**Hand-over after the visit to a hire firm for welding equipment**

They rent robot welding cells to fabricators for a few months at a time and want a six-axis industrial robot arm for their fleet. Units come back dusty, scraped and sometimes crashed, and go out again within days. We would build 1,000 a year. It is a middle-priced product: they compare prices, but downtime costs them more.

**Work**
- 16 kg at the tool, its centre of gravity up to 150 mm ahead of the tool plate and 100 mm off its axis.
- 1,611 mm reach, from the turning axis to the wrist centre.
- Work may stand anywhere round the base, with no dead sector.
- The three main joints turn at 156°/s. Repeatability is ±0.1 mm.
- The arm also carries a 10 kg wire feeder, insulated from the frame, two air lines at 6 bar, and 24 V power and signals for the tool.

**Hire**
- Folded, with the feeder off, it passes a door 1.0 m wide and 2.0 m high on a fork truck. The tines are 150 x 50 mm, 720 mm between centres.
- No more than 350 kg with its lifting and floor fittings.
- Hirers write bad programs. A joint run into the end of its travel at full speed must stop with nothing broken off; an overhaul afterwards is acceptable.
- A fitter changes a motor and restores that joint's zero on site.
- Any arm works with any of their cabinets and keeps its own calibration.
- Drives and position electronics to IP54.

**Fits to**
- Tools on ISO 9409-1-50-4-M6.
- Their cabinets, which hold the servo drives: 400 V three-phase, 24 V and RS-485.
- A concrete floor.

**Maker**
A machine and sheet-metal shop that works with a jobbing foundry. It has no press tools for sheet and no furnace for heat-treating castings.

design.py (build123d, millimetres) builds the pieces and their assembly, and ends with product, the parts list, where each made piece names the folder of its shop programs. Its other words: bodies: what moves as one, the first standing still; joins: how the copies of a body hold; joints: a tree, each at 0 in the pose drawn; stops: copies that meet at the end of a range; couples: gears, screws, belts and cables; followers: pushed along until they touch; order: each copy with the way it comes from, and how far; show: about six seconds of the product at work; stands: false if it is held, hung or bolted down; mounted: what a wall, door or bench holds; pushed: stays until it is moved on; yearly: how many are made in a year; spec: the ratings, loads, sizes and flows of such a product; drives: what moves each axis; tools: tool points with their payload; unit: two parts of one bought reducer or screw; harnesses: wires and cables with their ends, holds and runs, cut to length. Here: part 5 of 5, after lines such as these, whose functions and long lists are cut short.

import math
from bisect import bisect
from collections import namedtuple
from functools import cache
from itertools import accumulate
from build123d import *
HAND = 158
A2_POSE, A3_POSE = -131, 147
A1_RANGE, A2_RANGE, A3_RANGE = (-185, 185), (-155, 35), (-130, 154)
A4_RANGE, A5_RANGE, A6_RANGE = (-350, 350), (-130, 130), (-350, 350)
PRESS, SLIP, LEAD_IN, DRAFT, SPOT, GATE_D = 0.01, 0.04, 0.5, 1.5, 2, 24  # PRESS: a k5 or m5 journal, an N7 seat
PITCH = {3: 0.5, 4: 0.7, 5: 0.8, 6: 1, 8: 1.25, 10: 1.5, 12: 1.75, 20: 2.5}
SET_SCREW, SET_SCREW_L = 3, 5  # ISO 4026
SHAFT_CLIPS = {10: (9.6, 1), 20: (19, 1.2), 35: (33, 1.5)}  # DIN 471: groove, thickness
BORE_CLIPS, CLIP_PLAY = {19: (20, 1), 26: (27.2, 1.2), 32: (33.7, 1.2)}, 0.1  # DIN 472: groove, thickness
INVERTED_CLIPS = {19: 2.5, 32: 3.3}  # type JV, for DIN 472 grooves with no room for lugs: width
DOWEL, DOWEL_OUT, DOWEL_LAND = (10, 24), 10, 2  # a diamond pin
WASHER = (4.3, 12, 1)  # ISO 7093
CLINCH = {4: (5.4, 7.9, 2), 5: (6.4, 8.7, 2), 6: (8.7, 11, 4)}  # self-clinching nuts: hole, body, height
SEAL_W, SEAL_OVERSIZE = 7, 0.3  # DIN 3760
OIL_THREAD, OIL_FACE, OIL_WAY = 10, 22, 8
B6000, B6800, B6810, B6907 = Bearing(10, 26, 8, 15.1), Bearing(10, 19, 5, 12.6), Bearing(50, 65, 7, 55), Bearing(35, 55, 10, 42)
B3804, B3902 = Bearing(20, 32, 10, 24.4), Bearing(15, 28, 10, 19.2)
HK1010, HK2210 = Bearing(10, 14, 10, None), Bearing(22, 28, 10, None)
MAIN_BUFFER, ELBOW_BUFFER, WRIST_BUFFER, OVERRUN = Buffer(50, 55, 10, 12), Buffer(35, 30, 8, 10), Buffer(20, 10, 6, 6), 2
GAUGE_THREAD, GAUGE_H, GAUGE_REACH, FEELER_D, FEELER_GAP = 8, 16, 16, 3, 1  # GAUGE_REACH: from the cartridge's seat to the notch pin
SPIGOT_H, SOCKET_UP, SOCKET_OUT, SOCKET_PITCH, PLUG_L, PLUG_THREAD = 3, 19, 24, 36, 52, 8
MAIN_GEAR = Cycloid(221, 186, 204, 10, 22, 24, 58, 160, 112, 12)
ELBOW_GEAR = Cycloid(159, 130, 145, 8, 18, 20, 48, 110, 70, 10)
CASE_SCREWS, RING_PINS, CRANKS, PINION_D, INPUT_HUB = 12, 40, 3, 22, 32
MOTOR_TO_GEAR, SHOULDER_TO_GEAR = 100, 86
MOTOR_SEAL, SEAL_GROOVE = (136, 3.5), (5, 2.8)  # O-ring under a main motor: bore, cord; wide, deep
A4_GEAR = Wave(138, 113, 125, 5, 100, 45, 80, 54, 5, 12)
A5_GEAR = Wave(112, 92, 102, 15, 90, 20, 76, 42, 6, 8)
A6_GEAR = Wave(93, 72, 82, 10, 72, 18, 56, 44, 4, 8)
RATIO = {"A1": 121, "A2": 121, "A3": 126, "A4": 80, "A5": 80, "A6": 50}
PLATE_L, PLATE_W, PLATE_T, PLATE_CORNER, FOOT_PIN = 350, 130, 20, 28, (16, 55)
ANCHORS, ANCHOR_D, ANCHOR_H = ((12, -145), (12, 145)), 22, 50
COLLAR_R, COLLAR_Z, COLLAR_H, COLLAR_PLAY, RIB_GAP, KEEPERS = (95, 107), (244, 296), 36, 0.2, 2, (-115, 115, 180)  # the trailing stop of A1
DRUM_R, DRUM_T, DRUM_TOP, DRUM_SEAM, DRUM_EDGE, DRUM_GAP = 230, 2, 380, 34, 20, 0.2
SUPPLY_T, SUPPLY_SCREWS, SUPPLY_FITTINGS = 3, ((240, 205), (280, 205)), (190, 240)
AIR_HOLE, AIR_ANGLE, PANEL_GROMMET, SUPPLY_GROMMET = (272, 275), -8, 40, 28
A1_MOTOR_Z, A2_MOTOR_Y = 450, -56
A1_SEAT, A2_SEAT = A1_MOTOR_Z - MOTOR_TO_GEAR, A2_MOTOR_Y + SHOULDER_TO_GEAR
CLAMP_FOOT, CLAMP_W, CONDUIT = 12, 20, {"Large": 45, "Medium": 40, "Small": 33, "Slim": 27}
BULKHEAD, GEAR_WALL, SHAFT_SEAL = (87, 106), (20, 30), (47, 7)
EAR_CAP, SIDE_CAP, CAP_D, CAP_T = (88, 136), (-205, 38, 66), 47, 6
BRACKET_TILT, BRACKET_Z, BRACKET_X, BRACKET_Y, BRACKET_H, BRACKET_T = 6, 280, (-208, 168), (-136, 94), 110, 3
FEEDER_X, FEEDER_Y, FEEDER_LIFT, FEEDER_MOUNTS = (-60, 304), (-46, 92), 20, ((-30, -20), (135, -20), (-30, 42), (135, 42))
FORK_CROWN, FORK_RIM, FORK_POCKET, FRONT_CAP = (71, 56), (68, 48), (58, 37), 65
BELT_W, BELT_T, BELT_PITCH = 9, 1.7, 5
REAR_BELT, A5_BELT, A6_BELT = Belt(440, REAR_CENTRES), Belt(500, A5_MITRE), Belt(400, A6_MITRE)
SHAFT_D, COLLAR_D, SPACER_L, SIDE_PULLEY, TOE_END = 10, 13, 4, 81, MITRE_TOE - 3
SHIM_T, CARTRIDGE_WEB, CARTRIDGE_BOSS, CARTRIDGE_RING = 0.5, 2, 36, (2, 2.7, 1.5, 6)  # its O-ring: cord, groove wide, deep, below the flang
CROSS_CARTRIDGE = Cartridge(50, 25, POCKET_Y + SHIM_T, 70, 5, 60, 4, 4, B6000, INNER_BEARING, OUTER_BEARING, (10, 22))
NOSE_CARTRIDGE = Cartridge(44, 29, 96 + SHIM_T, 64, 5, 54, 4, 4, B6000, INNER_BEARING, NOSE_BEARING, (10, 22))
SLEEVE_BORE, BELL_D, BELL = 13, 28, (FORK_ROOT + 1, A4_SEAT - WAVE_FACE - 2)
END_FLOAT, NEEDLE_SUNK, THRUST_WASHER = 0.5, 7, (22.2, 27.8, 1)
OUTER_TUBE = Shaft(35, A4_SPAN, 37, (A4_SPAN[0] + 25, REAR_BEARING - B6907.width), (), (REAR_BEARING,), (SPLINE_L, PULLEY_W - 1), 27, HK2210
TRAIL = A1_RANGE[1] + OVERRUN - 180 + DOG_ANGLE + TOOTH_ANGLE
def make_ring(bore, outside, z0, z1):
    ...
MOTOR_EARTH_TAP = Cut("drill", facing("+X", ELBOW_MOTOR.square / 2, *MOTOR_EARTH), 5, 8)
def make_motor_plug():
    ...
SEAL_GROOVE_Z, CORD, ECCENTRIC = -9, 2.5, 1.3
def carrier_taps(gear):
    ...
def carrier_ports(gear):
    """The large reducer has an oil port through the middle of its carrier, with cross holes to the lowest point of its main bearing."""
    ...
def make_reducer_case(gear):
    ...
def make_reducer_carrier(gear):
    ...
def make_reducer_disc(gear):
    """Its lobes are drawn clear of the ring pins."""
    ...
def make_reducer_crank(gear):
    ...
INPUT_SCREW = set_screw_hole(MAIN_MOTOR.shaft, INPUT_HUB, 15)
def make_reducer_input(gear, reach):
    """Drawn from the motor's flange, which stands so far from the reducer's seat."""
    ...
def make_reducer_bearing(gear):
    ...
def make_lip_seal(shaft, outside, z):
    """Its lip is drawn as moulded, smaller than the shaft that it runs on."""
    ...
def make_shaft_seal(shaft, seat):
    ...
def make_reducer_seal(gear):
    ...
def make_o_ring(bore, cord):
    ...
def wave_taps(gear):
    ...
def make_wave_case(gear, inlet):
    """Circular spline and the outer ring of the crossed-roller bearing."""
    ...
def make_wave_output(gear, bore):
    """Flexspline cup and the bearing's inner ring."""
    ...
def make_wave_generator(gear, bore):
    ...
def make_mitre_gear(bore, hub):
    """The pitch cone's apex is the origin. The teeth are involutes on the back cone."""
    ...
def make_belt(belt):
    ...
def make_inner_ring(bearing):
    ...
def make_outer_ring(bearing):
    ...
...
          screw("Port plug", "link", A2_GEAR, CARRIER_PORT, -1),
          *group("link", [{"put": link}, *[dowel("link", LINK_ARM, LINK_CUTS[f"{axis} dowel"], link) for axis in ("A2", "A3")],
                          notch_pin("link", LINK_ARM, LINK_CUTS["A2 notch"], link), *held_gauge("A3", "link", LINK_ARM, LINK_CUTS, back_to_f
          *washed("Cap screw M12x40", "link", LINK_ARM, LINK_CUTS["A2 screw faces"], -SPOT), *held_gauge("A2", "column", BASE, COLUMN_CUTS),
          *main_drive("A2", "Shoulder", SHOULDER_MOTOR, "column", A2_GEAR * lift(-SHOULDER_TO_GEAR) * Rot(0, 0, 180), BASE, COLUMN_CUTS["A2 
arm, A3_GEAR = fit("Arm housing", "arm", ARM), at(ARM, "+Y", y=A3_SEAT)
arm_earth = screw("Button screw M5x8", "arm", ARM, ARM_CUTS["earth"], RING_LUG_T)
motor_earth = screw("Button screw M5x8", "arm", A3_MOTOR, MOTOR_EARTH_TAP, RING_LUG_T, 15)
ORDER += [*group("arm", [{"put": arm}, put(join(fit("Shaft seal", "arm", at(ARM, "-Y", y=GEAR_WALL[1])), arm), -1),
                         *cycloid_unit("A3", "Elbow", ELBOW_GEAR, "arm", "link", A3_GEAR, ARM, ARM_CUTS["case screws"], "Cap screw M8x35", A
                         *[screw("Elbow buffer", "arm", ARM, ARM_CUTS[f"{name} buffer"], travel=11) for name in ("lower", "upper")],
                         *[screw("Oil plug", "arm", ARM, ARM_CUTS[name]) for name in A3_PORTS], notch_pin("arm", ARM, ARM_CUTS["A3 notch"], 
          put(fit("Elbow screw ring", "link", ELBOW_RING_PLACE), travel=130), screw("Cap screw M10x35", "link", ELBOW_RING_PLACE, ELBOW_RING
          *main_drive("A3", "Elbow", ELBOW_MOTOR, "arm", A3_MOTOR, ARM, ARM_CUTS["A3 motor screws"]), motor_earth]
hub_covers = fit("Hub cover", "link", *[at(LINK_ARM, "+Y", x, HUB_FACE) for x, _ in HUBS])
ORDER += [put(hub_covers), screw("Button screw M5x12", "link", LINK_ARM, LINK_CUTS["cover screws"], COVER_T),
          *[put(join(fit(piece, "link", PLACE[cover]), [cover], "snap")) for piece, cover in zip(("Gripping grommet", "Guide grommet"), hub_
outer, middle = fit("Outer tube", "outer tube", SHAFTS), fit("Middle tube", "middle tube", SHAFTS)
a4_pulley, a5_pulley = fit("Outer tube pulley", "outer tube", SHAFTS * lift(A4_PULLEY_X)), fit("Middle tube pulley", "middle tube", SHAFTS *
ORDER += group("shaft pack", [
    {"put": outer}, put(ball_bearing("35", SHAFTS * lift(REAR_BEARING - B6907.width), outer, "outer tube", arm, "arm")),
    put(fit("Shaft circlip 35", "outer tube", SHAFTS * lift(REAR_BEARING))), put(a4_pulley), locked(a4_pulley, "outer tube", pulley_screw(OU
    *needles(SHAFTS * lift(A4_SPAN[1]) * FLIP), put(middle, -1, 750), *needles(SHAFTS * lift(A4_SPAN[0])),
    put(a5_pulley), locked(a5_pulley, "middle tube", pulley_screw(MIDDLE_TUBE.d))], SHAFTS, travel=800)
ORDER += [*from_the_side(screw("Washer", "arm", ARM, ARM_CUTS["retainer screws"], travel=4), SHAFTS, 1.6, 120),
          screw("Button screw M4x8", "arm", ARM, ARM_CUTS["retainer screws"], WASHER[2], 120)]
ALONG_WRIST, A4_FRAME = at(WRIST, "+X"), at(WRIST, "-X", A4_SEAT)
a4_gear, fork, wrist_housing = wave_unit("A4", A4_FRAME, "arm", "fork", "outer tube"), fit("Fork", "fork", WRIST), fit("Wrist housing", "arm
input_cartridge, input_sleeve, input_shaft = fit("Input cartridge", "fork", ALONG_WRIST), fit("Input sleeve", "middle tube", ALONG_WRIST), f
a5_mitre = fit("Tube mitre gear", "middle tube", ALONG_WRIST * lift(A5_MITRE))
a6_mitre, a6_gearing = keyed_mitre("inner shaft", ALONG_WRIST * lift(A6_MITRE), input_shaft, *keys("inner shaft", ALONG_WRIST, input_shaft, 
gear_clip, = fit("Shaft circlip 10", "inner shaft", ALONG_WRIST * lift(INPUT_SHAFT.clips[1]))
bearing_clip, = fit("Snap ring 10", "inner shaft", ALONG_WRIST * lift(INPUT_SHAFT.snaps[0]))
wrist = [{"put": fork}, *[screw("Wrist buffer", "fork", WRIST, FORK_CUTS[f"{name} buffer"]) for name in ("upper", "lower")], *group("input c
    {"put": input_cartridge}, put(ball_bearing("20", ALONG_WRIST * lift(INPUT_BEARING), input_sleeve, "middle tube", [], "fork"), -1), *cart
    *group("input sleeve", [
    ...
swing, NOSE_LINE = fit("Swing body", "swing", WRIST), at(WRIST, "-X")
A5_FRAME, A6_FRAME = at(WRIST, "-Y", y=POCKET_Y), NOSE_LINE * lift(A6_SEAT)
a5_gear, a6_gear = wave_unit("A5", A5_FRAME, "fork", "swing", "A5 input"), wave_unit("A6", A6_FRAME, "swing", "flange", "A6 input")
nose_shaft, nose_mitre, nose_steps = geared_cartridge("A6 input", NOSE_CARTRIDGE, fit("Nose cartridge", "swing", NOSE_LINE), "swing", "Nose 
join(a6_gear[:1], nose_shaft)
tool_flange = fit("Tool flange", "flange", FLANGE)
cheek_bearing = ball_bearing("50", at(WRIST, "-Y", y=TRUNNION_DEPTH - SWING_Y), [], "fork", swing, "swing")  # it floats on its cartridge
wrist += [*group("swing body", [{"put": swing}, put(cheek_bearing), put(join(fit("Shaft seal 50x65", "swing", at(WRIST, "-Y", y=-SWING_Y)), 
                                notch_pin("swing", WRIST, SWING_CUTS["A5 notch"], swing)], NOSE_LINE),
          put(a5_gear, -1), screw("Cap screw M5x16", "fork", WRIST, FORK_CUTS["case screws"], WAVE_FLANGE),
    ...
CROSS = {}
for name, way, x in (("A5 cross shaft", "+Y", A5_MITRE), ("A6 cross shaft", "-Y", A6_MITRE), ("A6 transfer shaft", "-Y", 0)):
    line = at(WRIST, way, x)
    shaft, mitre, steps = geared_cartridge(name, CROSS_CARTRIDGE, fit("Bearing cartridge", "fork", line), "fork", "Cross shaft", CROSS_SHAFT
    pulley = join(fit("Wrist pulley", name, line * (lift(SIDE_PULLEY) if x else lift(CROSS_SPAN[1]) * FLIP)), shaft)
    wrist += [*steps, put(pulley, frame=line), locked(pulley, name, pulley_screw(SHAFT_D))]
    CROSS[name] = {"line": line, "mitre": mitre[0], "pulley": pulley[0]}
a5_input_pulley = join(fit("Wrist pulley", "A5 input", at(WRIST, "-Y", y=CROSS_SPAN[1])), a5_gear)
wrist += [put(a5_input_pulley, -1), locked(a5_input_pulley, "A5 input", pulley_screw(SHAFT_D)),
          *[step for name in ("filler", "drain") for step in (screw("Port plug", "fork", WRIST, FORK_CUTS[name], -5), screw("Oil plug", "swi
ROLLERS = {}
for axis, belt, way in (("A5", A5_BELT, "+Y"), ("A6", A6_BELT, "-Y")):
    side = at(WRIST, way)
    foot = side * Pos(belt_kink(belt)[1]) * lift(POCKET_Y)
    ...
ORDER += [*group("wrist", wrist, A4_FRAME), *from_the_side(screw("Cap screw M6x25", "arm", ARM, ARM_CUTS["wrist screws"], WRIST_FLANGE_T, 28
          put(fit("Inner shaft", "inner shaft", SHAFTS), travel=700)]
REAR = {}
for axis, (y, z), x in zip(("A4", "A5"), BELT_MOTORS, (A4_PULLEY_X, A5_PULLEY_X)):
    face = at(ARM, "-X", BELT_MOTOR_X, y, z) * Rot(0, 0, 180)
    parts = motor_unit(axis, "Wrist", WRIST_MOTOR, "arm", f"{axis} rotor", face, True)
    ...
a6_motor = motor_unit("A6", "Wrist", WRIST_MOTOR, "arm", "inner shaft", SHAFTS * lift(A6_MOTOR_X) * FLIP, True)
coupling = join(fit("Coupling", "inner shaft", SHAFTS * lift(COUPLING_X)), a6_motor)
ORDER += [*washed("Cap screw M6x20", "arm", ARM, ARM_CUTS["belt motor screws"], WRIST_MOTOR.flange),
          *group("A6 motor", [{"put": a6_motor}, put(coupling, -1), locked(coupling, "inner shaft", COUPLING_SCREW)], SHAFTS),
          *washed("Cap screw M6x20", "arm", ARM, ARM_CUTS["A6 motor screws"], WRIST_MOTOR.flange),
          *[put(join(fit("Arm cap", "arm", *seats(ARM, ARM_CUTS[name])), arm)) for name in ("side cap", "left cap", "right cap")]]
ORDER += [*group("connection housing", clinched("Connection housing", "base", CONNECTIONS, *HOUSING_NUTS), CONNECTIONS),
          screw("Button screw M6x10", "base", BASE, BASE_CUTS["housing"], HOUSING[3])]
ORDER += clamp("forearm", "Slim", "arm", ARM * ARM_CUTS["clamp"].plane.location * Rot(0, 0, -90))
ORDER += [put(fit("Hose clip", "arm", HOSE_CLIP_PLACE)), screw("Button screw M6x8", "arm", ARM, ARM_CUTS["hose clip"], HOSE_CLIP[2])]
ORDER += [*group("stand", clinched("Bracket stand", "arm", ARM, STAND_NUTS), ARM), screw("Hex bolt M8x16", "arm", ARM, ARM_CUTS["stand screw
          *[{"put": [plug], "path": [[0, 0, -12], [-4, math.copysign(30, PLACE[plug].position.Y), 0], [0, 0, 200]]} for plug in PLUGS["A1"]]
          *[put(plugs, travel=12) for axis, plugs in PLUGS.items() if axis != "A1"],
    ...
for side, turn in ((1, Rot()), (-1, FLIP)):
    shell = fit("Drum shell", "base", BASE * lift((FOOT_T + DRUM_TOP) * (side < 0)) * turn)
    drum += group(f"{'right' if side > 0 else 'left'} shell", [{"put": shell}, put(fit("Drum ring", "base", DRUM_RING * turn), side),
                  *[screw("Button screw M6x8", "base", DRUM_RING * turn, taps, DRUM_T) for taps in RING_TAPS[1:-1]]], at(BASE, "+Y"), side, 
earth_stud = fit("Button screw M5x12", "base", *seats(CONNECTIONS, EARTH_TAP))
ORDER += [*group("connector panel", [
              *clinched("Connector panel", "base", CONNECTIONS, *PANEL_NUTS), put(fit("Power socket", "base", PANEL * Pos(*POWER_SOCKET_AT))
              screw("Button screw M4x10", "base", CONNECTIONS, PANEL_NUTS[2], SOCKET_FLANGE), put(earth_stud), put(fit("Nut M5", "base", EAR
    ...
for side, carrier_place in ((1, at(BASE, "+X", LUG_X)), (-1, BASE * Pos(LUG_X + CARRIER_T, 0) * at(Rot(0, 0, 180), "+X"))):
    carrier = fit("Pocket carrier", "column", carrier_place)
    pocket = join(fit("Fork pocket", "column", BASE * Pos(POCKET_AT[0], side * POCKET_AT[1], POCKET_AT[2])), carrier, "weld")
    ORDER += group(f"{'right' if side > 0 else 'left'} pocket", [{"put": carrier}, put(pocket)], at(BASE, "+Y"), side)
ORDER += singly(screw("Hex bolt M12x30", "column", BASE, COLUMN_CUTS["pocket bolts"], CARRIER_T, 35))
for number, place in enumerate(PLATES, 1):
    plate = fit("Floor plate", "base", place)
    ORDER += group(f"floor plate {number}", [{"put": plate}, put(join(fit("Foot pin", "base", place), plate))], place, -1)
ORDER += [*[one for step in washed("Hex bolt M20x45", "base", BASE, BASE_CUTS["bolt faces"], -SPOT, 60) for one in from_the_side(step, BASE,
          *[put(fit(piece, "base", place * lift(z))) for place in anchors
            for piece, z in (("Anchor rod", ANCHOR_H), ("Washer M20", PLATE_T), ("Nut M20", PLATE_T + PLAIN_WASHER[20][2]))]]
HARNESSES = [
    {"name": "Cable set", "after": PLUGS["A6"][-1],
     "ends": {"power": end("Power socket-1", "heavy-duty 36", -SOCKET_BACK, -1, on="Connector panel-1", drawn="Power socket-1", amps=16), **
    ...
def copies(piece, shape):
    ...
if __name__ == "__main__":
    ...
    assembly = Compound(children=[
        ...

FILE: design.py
        *copies("Elbow reducer case", make_reducer_case(ELBOW_GEAR)),  # Elbow reducer case
        *copies("Elbow reducer carrier", make_reducer_carrier(ELBOW_GEAR)),  # Elbow reducer carrier
        *copies("Elbow reducer disc", make_reducer_disc(ELBOW_GEAR)),  # Elbow reducer disc
        *copies("Elbow reducer crank", make_reducer_crank(ELBOW_GEAR)),  # Elbow reducer crank
        *copies("Elbow reducer bearing", make_reducer_bearing(ELBOW_GEAR)),  # Elbow reducer bearing
        *copies("Elbow reducer seal", make_reducer_seal(ELBOW_GEAR)),  # Elbow reducer seal
        *copies("Elbow input gear", make_reducer_input(ELBOW_GEAR, MOTOR_TO_GEAR)),  # Elbow input gear
        *copies("Elbow O-ring", make_o_ring(ELBOW_GEAR.pilot - 4, CORD)),  # Elbow O-ring
        *copies("A4 reducer case", make_wave_case(A4_GEAR, OUTER_TUBE.d + 4)),  # A4 reducer case
        *copies("A4 flexspline", make_wave_output(A4_GEAR, BELL_D + 4)),  # A4 flexspline
        *copies("A4 wave generator", make_wave_generator(A4_GEAR, OUTER_TUBE.d)),  # A4 wave generator
        *copies("A5 reducer case", make_wave_case(A5_GEAR, COLLAR_D + 2 * SLIP)),  # A5 reducer case
        *copies("A5 flexspline", make_wave_output(A5_GEAR, 0)),  # A5 flexspline
        *copies("A5 wave generator", make_wave_generator(A5_GEAR, 0)),  # A5 wave generator
        *copies("A6 reducer case", make_wave_case(A6_GEAR, 22)),  # A6 reducer case

        *copies("A6 flexspline", make_wave_output(A6_GEAR, 0)),  # A6 flexspline
        *copies("A6 wave generator", make_wave_generator(A6_GEAR, SHAFT_D)),  # A6 wave generator
        *copies("Mitre gear", make_mitre_gear(SHAFT_D, 22)),  # Mitre gear
        *copies("Tube mitre gear", make_mitre_gear(B3804.bore, 30)),  # Tube mitre gear
        *copies("Rear belt", make_belt(REAR_BELT)),  # Rear belt
        *copies("A5 side belt", make_belt(A5_BELT)),  # A5 side belt
        *copies("A6 side belt", make_belt(A6_BELT)),  # A6 side belt
        *copies("Inner ring 10", make_inner_ring(B6000)),  # Inner ring 10
        *copies("Outer ring 10", make_outer_ring(B6000)),  # Outer ring 10
        *copies("Inner ring 10x19", make_inner_ring(B6800)),  # Inner ring 10x19
        *copies("Outer ring 10x19", make_outer_ring(B6800)),  # Outer ring 10x19
        *copies("Inner ring 15", make_inner_ring(B3902)),  # Inner ring 15
        *copies("Outer ring 15", make_outer_ring(B3902)),  # Outer ring 15
        *copies("Inner ring 20", make_inner_ring(B3804)),  # Inner ring 20
        *copies("Outer ring 20", make_outer_ring(B3804)),  # Outer ring 20
        *copies("Inner ring 35", make_inner_ring(B6907)),  # Inner ring 35
        *copies("Outer ring 35", make_outer_ring(B6907)),  # Outer ring 35
        *copies("Inner ring 50", make_inner_ring(B6810)),  # Inner ring 50
        *copies("Outer ring 50", make_outer_ring(B6810)),  # Outer ring 50
        *copies("Needle bearing 10", make_needle_bearing(HK1010)),  # Needle bearing 10
        *copies("Needle bearing 22", make_needle_bearing(HK2210)),  # Needle bearing 22
        *copies("Thrust washer", make_ring(*THRUST_WASHER[:2], 0, THRUST_WASHER[2])),  # Thrust washer
        *copies("Circlip 19", make_circlip(19)),  # Circlip 19
        *copies("Circlip 26", make_circlip(26)),  # Circlip 26
        *copies("Circlip 32", make_circlip(32)),  # Circlip 32
        *copies("Shaft circlip 10", make_shaft_clip(SHAFT_D)),  # Shaft circlip 10
        *copies("Shaft circlip 20", make_shaft_clip(B3804.bore)),  # Shaft circlip 20
        *copies("Shaft circlip 35", make_shaft_clip(OUTER_TUBE.d)),  # Shaft circlip 35
        *copies("Snap ring 10", make_snap_ring(SHAFT_D)),  # Snap ring 10
        *copies("Washer", make_ring(*WASHER[:2], 0, WASHER[2])),  # Washer
        *copies("Washer M6", make_plain_washer(6)),  # Washer M6
        *copies("Washer M12", make_plain_washer(12)),  # Washer M12
        *copies("Washer M20", make_plain_washer(20)),  # Washer M20
        *copies("Dowel", make_dowel()),  # Dowel
        *copies("Foot pin", make_pin(*FOOT_PIN)),  # Foot pin
        *copies("Anchor rod", make_ring(0, 20, -ANCHOR_H, 0)),  # Anchor rod
        *copies("Set screw M3x5", make_set_screw(SET_SCREW, SET_SCREW_L)),  # Set screw M3x5
        *copies("Key", make_key()),  # Key
        *copies("Shaft seal", make_lip_seal(INPUT_HUB, SHAFT_SEAL[0] + SEAL_OVERSIZE, SHAFT_SEAL[1])),  # Shaft seal
        *copies("Shaft seal 10x19", make_shaft_seal(10, 19)),  # Shaft seal 10x19
        *copies("Shaft seal 10x22", make_shaft_seal(10, 22)),  # Shaft seal 10x22
        *copies("Shaft seal 24x35", make_shaft_seal(24, 35)),  # Shaft seal 24x35
        *copies("Shaft seal 50x65", make_shaft_seal(50, 65)),  # Shaft seal 50x65
        *copies("Arm cap", make_sealing_cap(CAP_D)),  # Arm cap
        *copies("Fork cap", make_sealing_cap(FRONT_CAP)),  # Fork cap
        *copies("Buffer", make_buffer(MAIN_BUFFER)),  # Buffer
        *copies("Elbow buffer", make_buffer(ELBOW_BUFFER)),  # Elbow buffer
        *copies("Wrist buffer", make_buffer(WRIST_BUFFER)),  # Wrist buffer
        *copies("Feeder mount", make_feeder_mount()),  # Feeder mount
        *copies("Gauge cartridge", make_fitting(GAUGE_THREAD, 8, 14, 13, GAUGE_H, FEELER_D)),  # Gauge cartridge
        *copies("Gauge feeler", make_gauge_feeler()),  # Gauge feeler
        *copies("Oil plug", make_fitting(OIL_THREAD, 8, 14, 12, 6)),  # Oil plug
        *copies("Vent plug", make_fitting(OIL_THREAD, 8, 14, 13, 9)),  # Vent plug
        *copies("Port plug", make_set_screw(OIL_THREAD, 10)),  # Port plug
        *copies("Drain nipple", make_fitting(OIL_THREAD, 8, 17, 15, 20, 6)),  # Drain nipple
        *copies("Drain fitting", make_fitting(14, 12, 19, 16, 14)),  # Drain fitting
        *copies("Hose clip", make_hose_clip()),  # Hose clip
        *copies("Lid pillar", make_lid_pillar()),  # Lid pillar
        *copies("Gripping grommet", make_grommet(CONDUIT["Slim"])),  # Gripping grommet
        *copies("Guide grommet", make_grommet(CONDUIT["Medium"] + 14)),  # Guide grommet
        *copies("Panel grommet", make_edge_grommet(PANEL_GROMMET, DRUM_T)),  # Panel grommet
        *copies("Bracket grommet", make_edge_grommet(SUPPLY_GROMMET, SUPPLY_T)),  # Bracket grommet
        *copies("Large conduit clamp", make_conduit_clamp(CONDUIT["Large"])),  # Large conduit clamp
        *copies("Medium conduit clamp", make_conduit_clamp(CONDUIT["Medium"])),  # Medium conduit clamp
        *copies("Small conduit clamp", make_conduit_clamp(CONDUIT["Small"])),  # Small conduit clamp
        *copies("Slim conduit clamp", make_conduit_clamp(CONDUIT["Slim"])),  # Slim conduit clamp
        *copies("Motor plug", make_motor_plug()),  # Motor plug
        *copies("Power socket", make_power_socket()),  # Power socket
        *copies("Data socket", make_fitting(20, 10, 27, 23, 24)),  # Data socket
        *copies("Tool socket", make_fitting(16, 10, 20, 12, 18)),  # Tool socket
        *copies("Air fitting", make_fitting(14, 12, 19, 16, 22, 6)),  # Air fitting
        *copies("Cable gland", make_fitting(16, 8, 20, 19, 22, 6.3)),  # Cable gland
        *copies("Terminal strip", make_terminal_strip()),  # Terminal strip
        *copies("Clinch nut M4", make_clinch_nut(4)),  # Clinch nut M4
        *copies("Clinch nut M5", make_clinch_nut(5)),  # Clinch nut M5
        *copies("Clinch nut M6", make_clinch_nut(6)),  # Clinch nut M6
        *copies("Nut M5", make_locknut(5, 8, 4.7)),  # Nut M5
        *copies("Nut M20", make_locknut(20, 30, 18)),  # Nut M20
        *copies("Locknut M14", make_locknut(14, 19)),  # Locknut M14
        *copies("Locknut M16", make_locknut(16, 20)),  # Locknut M16
        *copies("Locknut M20", make_locknut(20, 24)),  # Locknut M20
        *copies("Cap screw M3x8", make_cap_screw(3, 8)),  # Cap screw M3x8
        *copies("Cap screw M4x12", make_cap_screw(4, 12)),  # Cap screw M4x12
        *copies("Cap screw M4x16", make_cap_screw(4, 16)),  # Cap screw M4x16
        *copies("Cap screw M4x45", make_cap_screw(4, 45)),  # Cap screw M4x45
        *copies("Cap screw M5x16", make_cap_screw(5, 16)),  # Cap screw M5x16
        *copies("Cap screw M5x30", make_cap_screw(5, 30)),  # Cap screw M5x30
        *copies("Cap screw M6x12", make_cap_screw(6, 12)),  # Cap screw M6x12
        *copies("Cap screw M6x16", make_cap_screw(6, 16)),  # Cap screw M6x16
        *copies("Cap screw M6x20", make_cap_screw(6, 20)),  # Cap screw M6x20
        *copies("Cap screw M6x25", make_cap_screw(6, 25)),  # Cap screw M6x25
        *copies("Cap screw M8x35", make_cap_screw(8, 35)),  # Cap screw M8x35
        *copies("Cap screw M10x30", make_cap_screw(10, 30)),  # Cap screw M10x30
        *copies("Cap screw M10x35", make_cap_screw(10, 35)),  # Cap screw M10x35
        *copies("Cap screw M10x45", make_cap_screw(10, 45)),  # Cap screw M10x45
        *copies("Cap screw M10x60", make_cap_screw(10, 60)),  # Cap screw M10x60
        *copies("Cap screw M12x40", make_cap_screw(12, 40)),  # Cap screw M12x40
        *copies("Button screw M4x8", make_button_screw(4, 8)),  # Button screw M4x8
        *copies("Button screw M4x10", make_button_screw(4, 10)),  # Button screw M4x10
        *copies("Button screw M4x45", make_button_screw(4, 45)),  # Button screw M4x45
        *copies("Button screw M5x8", make_button_screw(5, 8)),  # Button screw M5x8
        *copies("Button screw M5x12", make_button_screw(5, 12)),  # Button screw M5x12
        *copies("Button screw M5x20", make_button_screw(5, 20)),  # Button screw M5x20
        *copies("Button screw M6x8", make_button_screw(6, 8)),  # Button screw M6x8
        *copies("Button screw M6x10", make_button_screw(6, 10)),  # Button screw M6x10
        *copies("Button screw M6x16", make_button_screw(6, 16)),  # Button screw M6x16
        *copies("Hex bolt M6x16", make_hex_bolt(6, 16)),  # Hex bolt M6x16
        *copies("Hex bolt M8x16", make_hex_bolt(8, 16)),  # Hex bolt M8x16
        *copies("Hex bolt M12x30", make_hex_bolt(12, 30)),  # Hex bolt M12x30
        *copies("Hex bolt M20x45", make_hex_bolt(20, 45)),  # Hex bolt M20x45
    ])

ORANGE, BLACK = "#f0701e paint", "#17181b paint"
# The A356 castings are ordered from the foundry in temper T6, and are machined after it.
MADE = {
    "Floor plate": ("mild steel S235", "#55585a paint"),
    "Base frame": ("ductile iron", ORANGE),
    "Drum shell": ("steel DC01", BLACK),
    "Drum panel": ("steel DC01", BLACK),
    "Drum ring": ("mild steel S235", BLACK),
    "Connection housing": ("steel DC01", BLACK),
    "Connector panel": ("steel DC01", BLACK),
    "Supply bracket": ("structural steel S355", BLACK),
    "Resolver box": ("aluminium A356", "#8d8a88 paint"),
    "Box gasket": ("rubber NBR", "black rubber"),
    "Resolver board": ("FR4", "green"),
    "Column": ("aluminium A356", ORANGE),
    "Cable hood": ("galvanised steel DX51D", "zinc steel"),
    "Fork pocket": ("mild steel S235", "#2e2f31 paint"),
    "Pocket carrier": ("mild steel S235", "#2e2f31 paint"),
    "Link arm": ("aluminium A356", ORANGE),
    "Gauge holder": ("aluminium 6061-T6", "aluminium"),
    "Hub cover": ("aluminium 5052-H32", ORANGE),
    "Arm housing": ("aluminium A356", ORANGE),
    "Bracket stand": ("structural steel S355", BLACK),
    "Equipment bracket": ("structural steel S355", BLACK),
    "Feeder plate": ("structural steel S355", BLACK),
    "Terminal box": ("stainless steel 304", "stainless steel"),
    "Terminal lid": ("stainless steel 304", "stainless steel"),
    "Outer tube": ("alloy steel 42CrMo4", "steel"),
    "Middle tube": ("alloy steel 42CrMo4", "steel"),
    "Inner shaft": ("alloy steel 42CrMo4", "steel"),
    "Coupling": ("steel C45", "steel"),
    "Outer tube pulley": ("aluminium 6061-T6", "aluminium"),
    "Middle tube pulley": ("aluminium 6061-T6", "aluminium"),
    "Motor pulley": ("aluminium 6061-T6", "aluminium"),
    "Wrist pulley": ("aluminium 6061-T6", "aluminium"),
    "Wrist housing": ("aluminium A356", ORANGE),
    "Fork": ("aluminium A356", ORANGE),
    "Swing body": ("aluminium A356", ORANGE),
    "Wrist cover": ("aluminium A356", ORANGE),
    "Wrist gasket": ("rubber NBR", "black rubber"),
    "Bearing cartridge": ("aluminium 7075-T6", "aluminium"),
    "Cross shaft": ("case-hardening steel 16MnCr5", "steel"),
    "Nose shaft": ("case-hardening steel 16MnCr5", "steel"),
    "Spacer": ("steel C45", "steel"),
    "Tool flange": ("alloy steel 42CrMo4", "steel"),
    "Thrust sleeve": ("steel C45", "steel"),
    "Tension post": ("steel C45", "steel"),
    "Box hanger": ("aluminium 5052-H32", "aluminium"),
    "Trailing collar": ("ductile iron", "blackened steel"),
    "Stop ring": ("structural steel S355", "blackened steel"),
    "Gauge bracket": ("mild steel S235", BLACK),
    "Notch pin": ("stainless steel 303", "stainless steel"),
    "Drum strap": ("steel DC01", BLACK),
    "Elbow screw ring": ("steel C45", "blackened steel"),
    "Fork screw ring": ("steel C45", "blackened steel"),
    "Input sleeve": ("alloy steel 42CrMo4", "steel"),
    "Input shaft": ("case-hardening steel 16MnCr5", "steel"),
    "Input cartridge": ("steel C45", "steel"),
    "Nose cartridge": ("aluminium 7075-T6", "aluminium"),
    "Cross shim": ("stainless steel 304", "stainless steel"),
    "Nose shim": ("stainless steel 304", "stainless steel"),
}


def bought(name, finish, grams, material="steel", **more):
    return {"bought": name, "finish": finish, "material": material, "grams": grams, **more}


def thread(d, pitch, length, male=True):
    return [{"male": male, "d": d, "pitch": pitch, "from": [0, 0, 0], "to": [0, 0, -length]}]


def tapped(*cuts):
    return [{"male": False, "d": cut.d, "pitch": PITCH[cut.d], "from": point(hole), "to": point(hole, z=-cut.depth)} for cut in cuts for hole in seats(Pos(), cut)]


def motor_parts(kind, name, grams, *taps):
    parts = (("housing", "#202126 paint"), ("stator", "copper"), ("rotor", "steel"), ("brake", "blackened steel"), ("resolver", "brass"), ("bearing", "steel"), ("socket", "chrome"))
    pieces = {f"{kind} motor {part}": bought(name, finish, g) for (part, finish), g in zip(parts, grams)}
    pieces[f"{kind} motor housing"].update(material="aluminium", threads=tapped(*taps))
    pieces[f"{kind} motor socket"]["threads"] = [{"male": True, "d": 23, "pitch": 1, "from": [SOCKET_OUT - PLUG_THREAD - 2, 0, SOCKET_UP], "to": [SOCKET_OUT, 0, SOCKET_UP]}]
    if named(f"{kind} motor seal"):
        pieces[f"{kind} motor seal"] = bought(name, "black rubber", 7, "rubber FKM")
    return pieces


def cycloid_parts(kind, gear, name, grams):
    parts = ("reducer case", "reducer carrier", "reducer disc", "reducer crank", "reducer bearing", "input gear")
    pieces = {f"{kind} {part}": bought(name, "steel", g) for part, g in zip(parts, grams)}
    pieces[f"{kind} reducer carrier"]["threads"] = tapped(carrier_taps(gear), *carrier_ports(gear))
    pieces[f"{kind} input gear"]["threads"] = tapped(INPUT_SCREW[1])
    return {**pieces, f"{kind} reducer seal": bought(name, "black rubber", 30, "rubber NBR"), f"{kind} O-ring": {"bought": f"ORING {gear.pilot - 4}x{CORD}"}}


def wave_parts(axis, gear, name, grams):
    pieces = {f"{axis} {part}": bought(name, "steel", g) for part, g in zip(("reducer case", "flexspline", "wave generator"), grams)}
    pieces[f"{axis} flexspline"]["threads"] = tapped(wave_taps(gear))
    return pieces


STANDARDS = {"Cap screw": "ISO4762", "Button screw": "ISO7380", "Hex bolt": "ISO4017", "Set screw": "ISO4026", "Nut": "ISO4032", "Washer": "ISO7089"}
MAIN_REDUCER = cycloid_parts("Main", MAIN_GEAR, "two-stage cycloidal reducer size 125, 121:1, 1225 N m", (4300, 5000, 850, 450, 600, 300))
BOUGHT = {
    **motor_parts("Main", "AC servomotor 400 V 2.7 kW, 8.7 N m, 25 N m peak, with oil-tight shaft seal, 24 V brake, resolver and thermal protector (PTC)", (3900, 5600, 3100, 1700, 200, 150, 60)),
    **motor_parts("Shoulder", "AC servomotor 400 V 3.1 kW, 9.9 N m, 28 N m peak, with oil-tight shaft seal, 24 V brake, resolver and thermal protector (PTC)", (4100, 6200, 3400, 1700, 200, 150, 60)),
    **motor_parts("Elbow", "AC servomotor 400 V 2.1 kW, 6.8 N m, 20 N m peak, with 24 V brake, resolver and thermal protector (PTC)", (3100, 3300, 2100, 1700, 200, 150, 60), MOTOR_EARTH_TAP),
    **motor_parts("Wrist", "AC servomotor 400 V 0.8 kW, 2.6 N m, 9 N m peak, 6000 rpm at most, with slotted flange, 24 V brake, resolver and thermal protector (PTC)", (1300, 1500, 900, 500, 170, 100, 60)),
    **MAIN_REDUCER, "Shoulder input gear": {**MAIN_REDUCER["Main input gear"], "grams": 220},
    **cycloid_parts("Elbow", ELBOW_GEAR, "two-stage cycloidal reducer size 42, 126:1, 412 N m", (2000, 2300, 380, 220, 250, 300)),
    **wave_parts("A4", A4_GEAR, "hollow strain wave reducer size 32, 80:1, 118 N m, with splined input in bearings, and crossed-roller bearing for 313 N m", (2210, 450, 540)),
    **wave_parts("A5", A5_GEAR, "flat strain wave reducer size 32, 80:1, 83 N m, with input shaft and crossed-roller bearing", (1500, 490, 310)),
    **wave_parts("A6", A6_GEAR, "strain wave reducer size 20, 50:1, with input bearings and crossed-roller bearing", (600, 250, 130)),
    "Mitre gear": bought("hardened mitre gear, module 2, 20 teeth, bore 10", "steel", 65),
    "Tube mitre gear": bought("hardened mitre gear, module 2, 20 teeth, bore splined to order, module 0.5, 38 teeth", "steel", 55),
    **{piece: bought(f"toothed belt HTD {belt.length}-5M-{BELT_W}", "#b9bba8 plastic", 16, "TPU")
       for piece, belt in (("Rear belt", REAR_BELT), ("A5 side belt", A5_BELT), ("A6 side belt", A6_BELT))},
    **{f"{part} ring {bore}": bought(name, "steel", grams) for part in ("Inner", "Outer") for bore, name, grams in (
        (10, "ball bearing 6000 2RS", 10), (15, "double-row ball bearing 3902 2RS", 12), (20, "double-row ball bearing 3804", 12),
        ("10x19", "ball bearing 61800", 3), (35, "ball bearing 61907 2RS", 38), (50, "ball bearing 61810 2RS", 26))},
    "Needle bearing 10": bought("needle bearing HK1010", "steel", 4),
    "Needle bearing 22": bought("needle bearing HK2210", "steel", 13),
    **{f"Circlip {d}": bought(f"inverted circlip JV {d}x{thick}" if d in INVERTED_CLIPS else f"circlip DIN 472 {d}x{thick}", "blackened steel", round(d * thick / 25, 1), "spring steel", flexible=True)
       for d, (_, thick) in BORE_CLIPS.items()},
    **{f"Shaft circlip {d}": bought(f"circlip DIN 471 {d}x{thick}", "blackened steel", round(d * thick / 25, 1), "spring steel", flexible=True) for d, (_, thick) in SHAFT_CLIPS.items()},
    "Snap ring 10": bought("snap ring SW 10x0.8, a circlip without lugs", "blackened steel", 0.3, "spring steel", flexible=True),
    **{f"Clinch nut M{m}": {"bought": f"CLINCH M{m}"} for m in CLINCH},
    "Washer": bought("washer ISO 7093 M4", "zinc steel", 0.8),
    "Motor O-ring": {"bought": "ORING {}x{}".format(*MOTOR_SEAL)},
    "Panel grommet": bought("open grommet 34 for a hole of 40", "black rubber", 6, "rubber NBR"),
    "Bracket grommet": bought("open grommet 22 for a hole of 28", "black rubber", 4, "rubber NBR"),
    "Thrust washer": bought("oiled bronze thrust washer 22x28x1", "brass", 2, "sintered bronze"),
    "Dowel": bought("diamond locating pin {}x{}, shank p6, head f7, hardened".format(*DOWEL), "steel", 12),
    "Foot pin": {"bought": "ISO2338 {}x{}".format(*FOOT_PIN)},
    "Anchor rod": {"bought": f"ROD M20x{ANCHOR_H}"},
    **{f"Cartridge O-ring {d}": {"bought": f"ORING {d - 2 * CARTRIDGE_RING[2]:g}x{CARTRIDGE_RING[0]}"} for d in (CROSS_CARTRIDGE.d, NOSE_CARTRIDGE.d)},
    **{f"Shaft seal {size}": bought(f"radial shaft seal DIN 3760 {size}x{SEAL_W}", "black rubber", grams, "rubber FKM") for size, grams in (("10x19", 3), ("10x22", 4), ("24x35", 7), ("50x65", 18))},
    "Key": bought("parallel key DIN 6885 A 3x3x8", "steel", 0.5),
    "Shaft seal": bought("radial shaft seal DIN 3760 32x47x7", "black rubber", 12, "rubber NBR"),
    "Arm cap": bought("sealing cap 47x6, 1 mm of rubber on a steel cup", "black rubber", 14, "rubber NBR"),
    "Fork cap": bought("sealing cap 65x6, 1 mm of rubber on a steel cup", "black rubber", 26, "rubber NBR"),
    **{piece: bought(f"solid polyurethane buffer {size.d}x{size.high}, 95 Shore A, with M{size.stud} stud", "black rubber", grams, "TPU", threads=thread(size.stud, PITCH[size.stud], size.length))
       for piece, size, grams in (("Buffer", MAIN_BUFFER, 175), ("Elbow buffer", ELBOW_BUFFER, 52), ("Wrist buffer", WRIST_BUFFER, 9))},
    "Feeder mount": bought("standoff insulator 25x20, M6 both ends", "#8a3b30 plastic", 25, "PBT-GF30", threads=tapped(*MOUNT_TAPS)),
    "Gauge cartridge": bought("zeroing gauge cartridge M8 with sprung feeler", "stainless steel", 18, threads=thread(8, 1.25, 8)),
    "Gauge feeler": bought("zeroing gauge cartridge M8 with sprung feeler", "stainless steel", 2),
    "Oil plug": bought("magnetic oil plug M10 with seal", "zinc steel", 12, threads=thread(10, 1.5, 8)),
    "Vent plug": bought("breather plug M10 with membrane and seal", "zinc steel", 12, threads=thread(10, 1.5, 8)),
    "Port plug": bought("socket plug M10, coated with sealant", "steel", 5, threads=thread(10, 1.5, 10)),
    "Drain nipple": bought("push-in fitting 8 mm, M10 with seal", "chrome", 20, "brass", threads=thread(10, 1.5, 8)),
    "Drain fitting": bought("bulkhead push-in fitting 8 mm, M14, with screw cap", "chrome", 30, "brass", threads=thread(14, 1, 12)),
    "Hose clip": bought("P-clip 13 mm for M6", "zinc steel", 8),
    "Lid pillar": bought(f"hexagon pillar M4x{PILLAR_L}, male and female", "zinc steel", 34, threads=thread(4, 0.7, 7) + tapped(PILLAR_TAP)),
    "Gripping grommet": bought("split conduit grommet 27 for a hole of 63", "black rubber", 60, "rubber NBR"),
    "Guide grommet": bought("open grommet 54 for a hole of 63", "black rubber", 35, "rubber NBR"),
    **{f"{size} conduit clamp": bought(f"conduit clamp {d} mm with hinged lid", "black plastic", d / 2, "PA6") for size, d in CONDUIT.items()},
    "Motor plug": bought("M23 cable plug, keyed for power or signal", "chrome", 90, "brass", threads=thread(23, 1, PLUG_THREAD, False)),
    "Power socket": bought("heavy-duty bulkhead connector, 36 pins, 16 A 690 V", "aluminium", 320, "aluminium"),
    "Data socket": bought("M23 panel receptacle, 12 pins, M20 thread", "chrome", 50, "brass", threads=thread(20, 1.5, 10)),
    "Tool socket": bought("M12 panel receptacle, 8 pins, 2 A, M16 thread", "chrome", 22, "brass", threads=thread(16, 1.5, 10)),
    "Air fitting": bought("bulkhead push-in fitting 6 mm, M14", "chrome", 30, "brass", threads=thread(14, 1, 12)),
    "Cable gland": bought("nickel-plated cable gland M16x1.5", "chrome", 25, "brass", threads=thread(16, 1.5, 8)),
    "Terminal strip": bought("terminal strip, 8 ways, 2.5 mm2", "grey plastic", 60, "PA6"),
    **{f"Locknut M{d}": bought(f"locknut M{d}x{pitch}", "chrome", 5, "brass", threads=thread(d, pitch, -4, False)) for d, pitch in ((14, 1), (16, 1.5), (20, 1.5))},
    **{f"{kind} {size}": {"bought": f"{STANDARDS[kind]} {size}"} for kind, _, size in (name.rpartition("-")[0].rpartition(" ") for name in PLACE) if kind in STANDARDS},
}


def hinge(name, on, moves, frame, limits=None, pose=0):
    joint = {"name": name, "type": "hinge", "on": on, "moves": moves, "at": point(frame), "axis": toward(frame, z=1)}
    return {**joint, "range": [limit - pose for limit in limits]} if limits else joint


def drive(axis, kind, number, rated, peak, speed, **more):
    return {"joint": axis, "by": [f"{kind} motor {part}-{number}" for part in ("stator", "rotor")], "rated": rated, "peak": peak, "speed": speed, "brake": True, **more}

product = {
    "name": "Six-axis industrial robot arm, 16 kg",
    "yearly": 1000,
    "pieces": {**{name: {"folder": name.lower().replace(" ", "_"), "material": material, "finish": finish} for name, (material, finish) in MADE.items()}, **BOUGHT},
    "bodies": BODIES,
    "joins": JOINS,
    # The ranges are the controller's. A1, A2, A3 and A5 meet their buffers two degrees further on.
    # A shaft is hinged "on" the link from which its turn counts, even where its bearings sit in another
    "joints": [
        hinge("A1", "base", "column", BASE * lift(A1_SEAT), A1_RANGE),
        hinge("A2", "column", "link", A2_GEAR * FLIP, A2_RANGE, A2_POSE),
        hinge("A3", "link", "arm", A3_GEAR * FLIP, A3_RANGE, A3_POSE),
        hinge("A4", "arm", "fork", A4_FRAME, A4_RANGE),
        hinge("A5", "fork", "swing", at(WRIST, "-Y"), A5_RANGE),
        hinge("A6", "swing", "flange", A6_FRAME, A6_RANGE),
        hinge("trailing stop", "base", "trailing stop", BASE * lift(COLLAR_Z[0]), (-TRAIL, TRAIL)),
        *[hinge(body, on, body, frame) for body, on, frame in (
            ("A1 rotor", "column", BASE * lift(A1_MOTOR_Z)), ("A2 rotor", "column", A2_GEAR * lift(-SHOULDER_TO_GEAR) * FLIP), ("A3 rotor", "arm", A3_GEAR * lift(-MOTOR_TO_GEAR) * FLIP),
            ("A4 rotor", "arm", REAR["A4"]["line"]), ("A5 rotor", "arm", REAR["A5"]["line"]),
            ("outer tube", "arm", A4_FRAME), ("middle tube", "fork", A4_FRAME), ("inner shaft", "fork", A4_FRAME),
            ("A5 cross shaft", "fork", CROSS["A5 cross shaft"]["line"]), ("A5 input", "fork", A5_FRAME),
            ("A6 cross shaft", "fork", CROSS["A6 cross shaft"]["line"]), ("A6 transfer shaft", "swing", CROSS["A6 transfer shaft"]["line"]), ("A6 input", "swing", NOSE_LINE))],
        *[hinge(f"{axis} roller", "fork", f"{axis} roller", PLACE[roller]) for axis, roller in ROLLERS.items()],
    ],
    "stops": [{"joint": "trailing stop", "at": side * TRAIL, "between": [*step["put"], *frame_base]} for side, step in zip((1, -1), collar_buffers)],
    "followers": [{"joint": "trailing stop", "between": [*collar, *stop_ring], "pushed": True}],
    "couples": [
        {"follows": "A1 rotor", "drive": "A1", "ratio": -RATIO["A1"], "between": ["Main input gear-1", "Main reducer crank-1"], "unit": True},
        {"follows": "A2 rotor", "drive": "A2", "ratio": RATIO["A2"], "between": ["Shoulder input gear-1", "Main reducer crank-4"], "unit": True},
        {"follows": "A3 rotor", "drive": "A3", "ratio": -RATIO["A3"], "between": ["Elbow input gear-1", "Elbow reducer crank-1"], "unit": True},
        *[{"follows": shaft, "drive": axis, "ratio": -RATIO[axis], "between": [f"{axis} wave generator-1", f"{axis} flexspline-1"], "unit": True}
          for axis, shaft in (("A4", "outer tube"), ("A5", "A5 input"), ("A6", "A6 input"))],
        {"follows": "A4 rotor", "drive": "outer tube", "between": [REAR["A4"]["pulley"], *a4_pulley], "belt": REAR["A4"]["belt"]},
        {"follows": "A5 cross shaft", "drive": "A5 input", "between": [CROSS["A5 cross shaft"]["pulley"], *a5_input_pulley], "belt": "A5 side belt-1"},
        {"follows": "middle tube", "drive": "A5 cross shaft", "ratio": 1, "between": [*a5_mitre, CROSS["A5 cross shaft"]["mitre"]]},
        {"follows": "A5 rotor", "drive": "middle tube", "between": [REAR["A5"]["pulley"], *a5_pulley], "belt": REAR["A5"]["belt"]},
        {"follows": "A6 transfer shaft", "drive": "A6 input", "ratio": -1, "between": [CROSS["A6 transfer shaft"]["mitre"], *nose_mitre]},
        {"follows": "A6 cross shaft", "drive": "A6 transfer shaft", "between": [CROSS["A6 cross shaft"]["pulley"], CROSS["A6 transfer shaft"]["pulley"]], "belt": "A6 side belt-1"},
        {"follows": "inner shaft", "drive": "A6 cross shaft", "ratio": 1, "between": [*a6_mitre, CROSS["A6 cross shaft"]["mitre"]]},
        *[{"follows": f"{axis} roller", "drive": f"{axis} cross shaft", "between": [roller, CROSS[f"{axis} cross shaft"]["pulley"]], "belt": f"{axis} side belt-1", "crossed": True}
          for axis, roller in ROLLERS.items()],  # "crossed": they run on the belt's back
    ],
    # The lesser of what motor and reducer give. The A6 motor turns with A5 as well as with A4
    "drives": [
        drive("A1", "Main", 1, 900, 2400, 156), drive("A2", "Shoulder", 1, 1015, 2700, 156), drive("A3", "Elbow", 1, 410, 1000, 156),
        drive("A4", "Wrist", 1, 118, 304, 330), drive("A5", "Wrist", 2, 83, 213, 330, **{"with": "A4"}), drive("A6", "Wrist", 3, 33, 73, 615, **{"with": "A4"}),
    ],
    "tools": [{"on": tool_flange[0], "at": point(WRIST, -HAND), "payload_kg": 16}],
    "harnesses": HARNESSES,
    "order": ORDER,
    "show": [
        {"move": {"A2": 41, "A3": -57}, "seconds": 1},
        {"move": {"A1": -45, "A2": 76, "A3": -62, "A4": 40, "A5": 65, "A6": -180}, "seconds": 1.2},
        {"move": {"A1": 0, "A2": 62, "A3": -38, "A4": 0, "A5": 50, "A6": 0}, "seconds": 1, "steady": True},
        {"move": {"A1": 45, "A2": 76, "A3": -62, "A4": -40, "A5": 65, "A6": 180}, "seconds": 1, "steady": True},
        {"move": {"A1": 90, "A2": 45, "A3": -100, "A4": -150, "A5": -70, "A6": 0}, "seconds": 1.2},
        {"move": {"A1": 0, "A2": 0, "A3": 0, "A4": 0, "A5": 0, "A6": 0}, "seconds": 1.4},
    ],
    "stands": False,
    "mounted": named("Floor plate") + named("Anchor rod"),
    # 235 kg of robot, and an estimated 42 kg of floor plates, fork pockets and welding equipment brackets
    "spec": {"grams": 277000, "volts": 400, "mates": [[tool_flange[0], "PCD 50"]],
             "loads": [{"on": tool_flange[0], "newtons": 160, "way": [0, 0, -1], "at": point(WRIST, -HAND)},
                       {"on": "Feeder plate-1", "newtons": 100, "way": [0, 0, -1], "at": point(PLACE["Feeder plate-1"], sum(FEEDER_X) / 2, sum(FEEDER_Y) / 2, BRACKET_T)}],
             "flows": [{"of": "air", "bar": 6, "in": point(PLACE[f"Air fitting-{k + 2}"], z=15), "out": point(PLACE[f"Air fitting-{k}"], z=15), "bore": 4} for k in (1, 2)]},
}
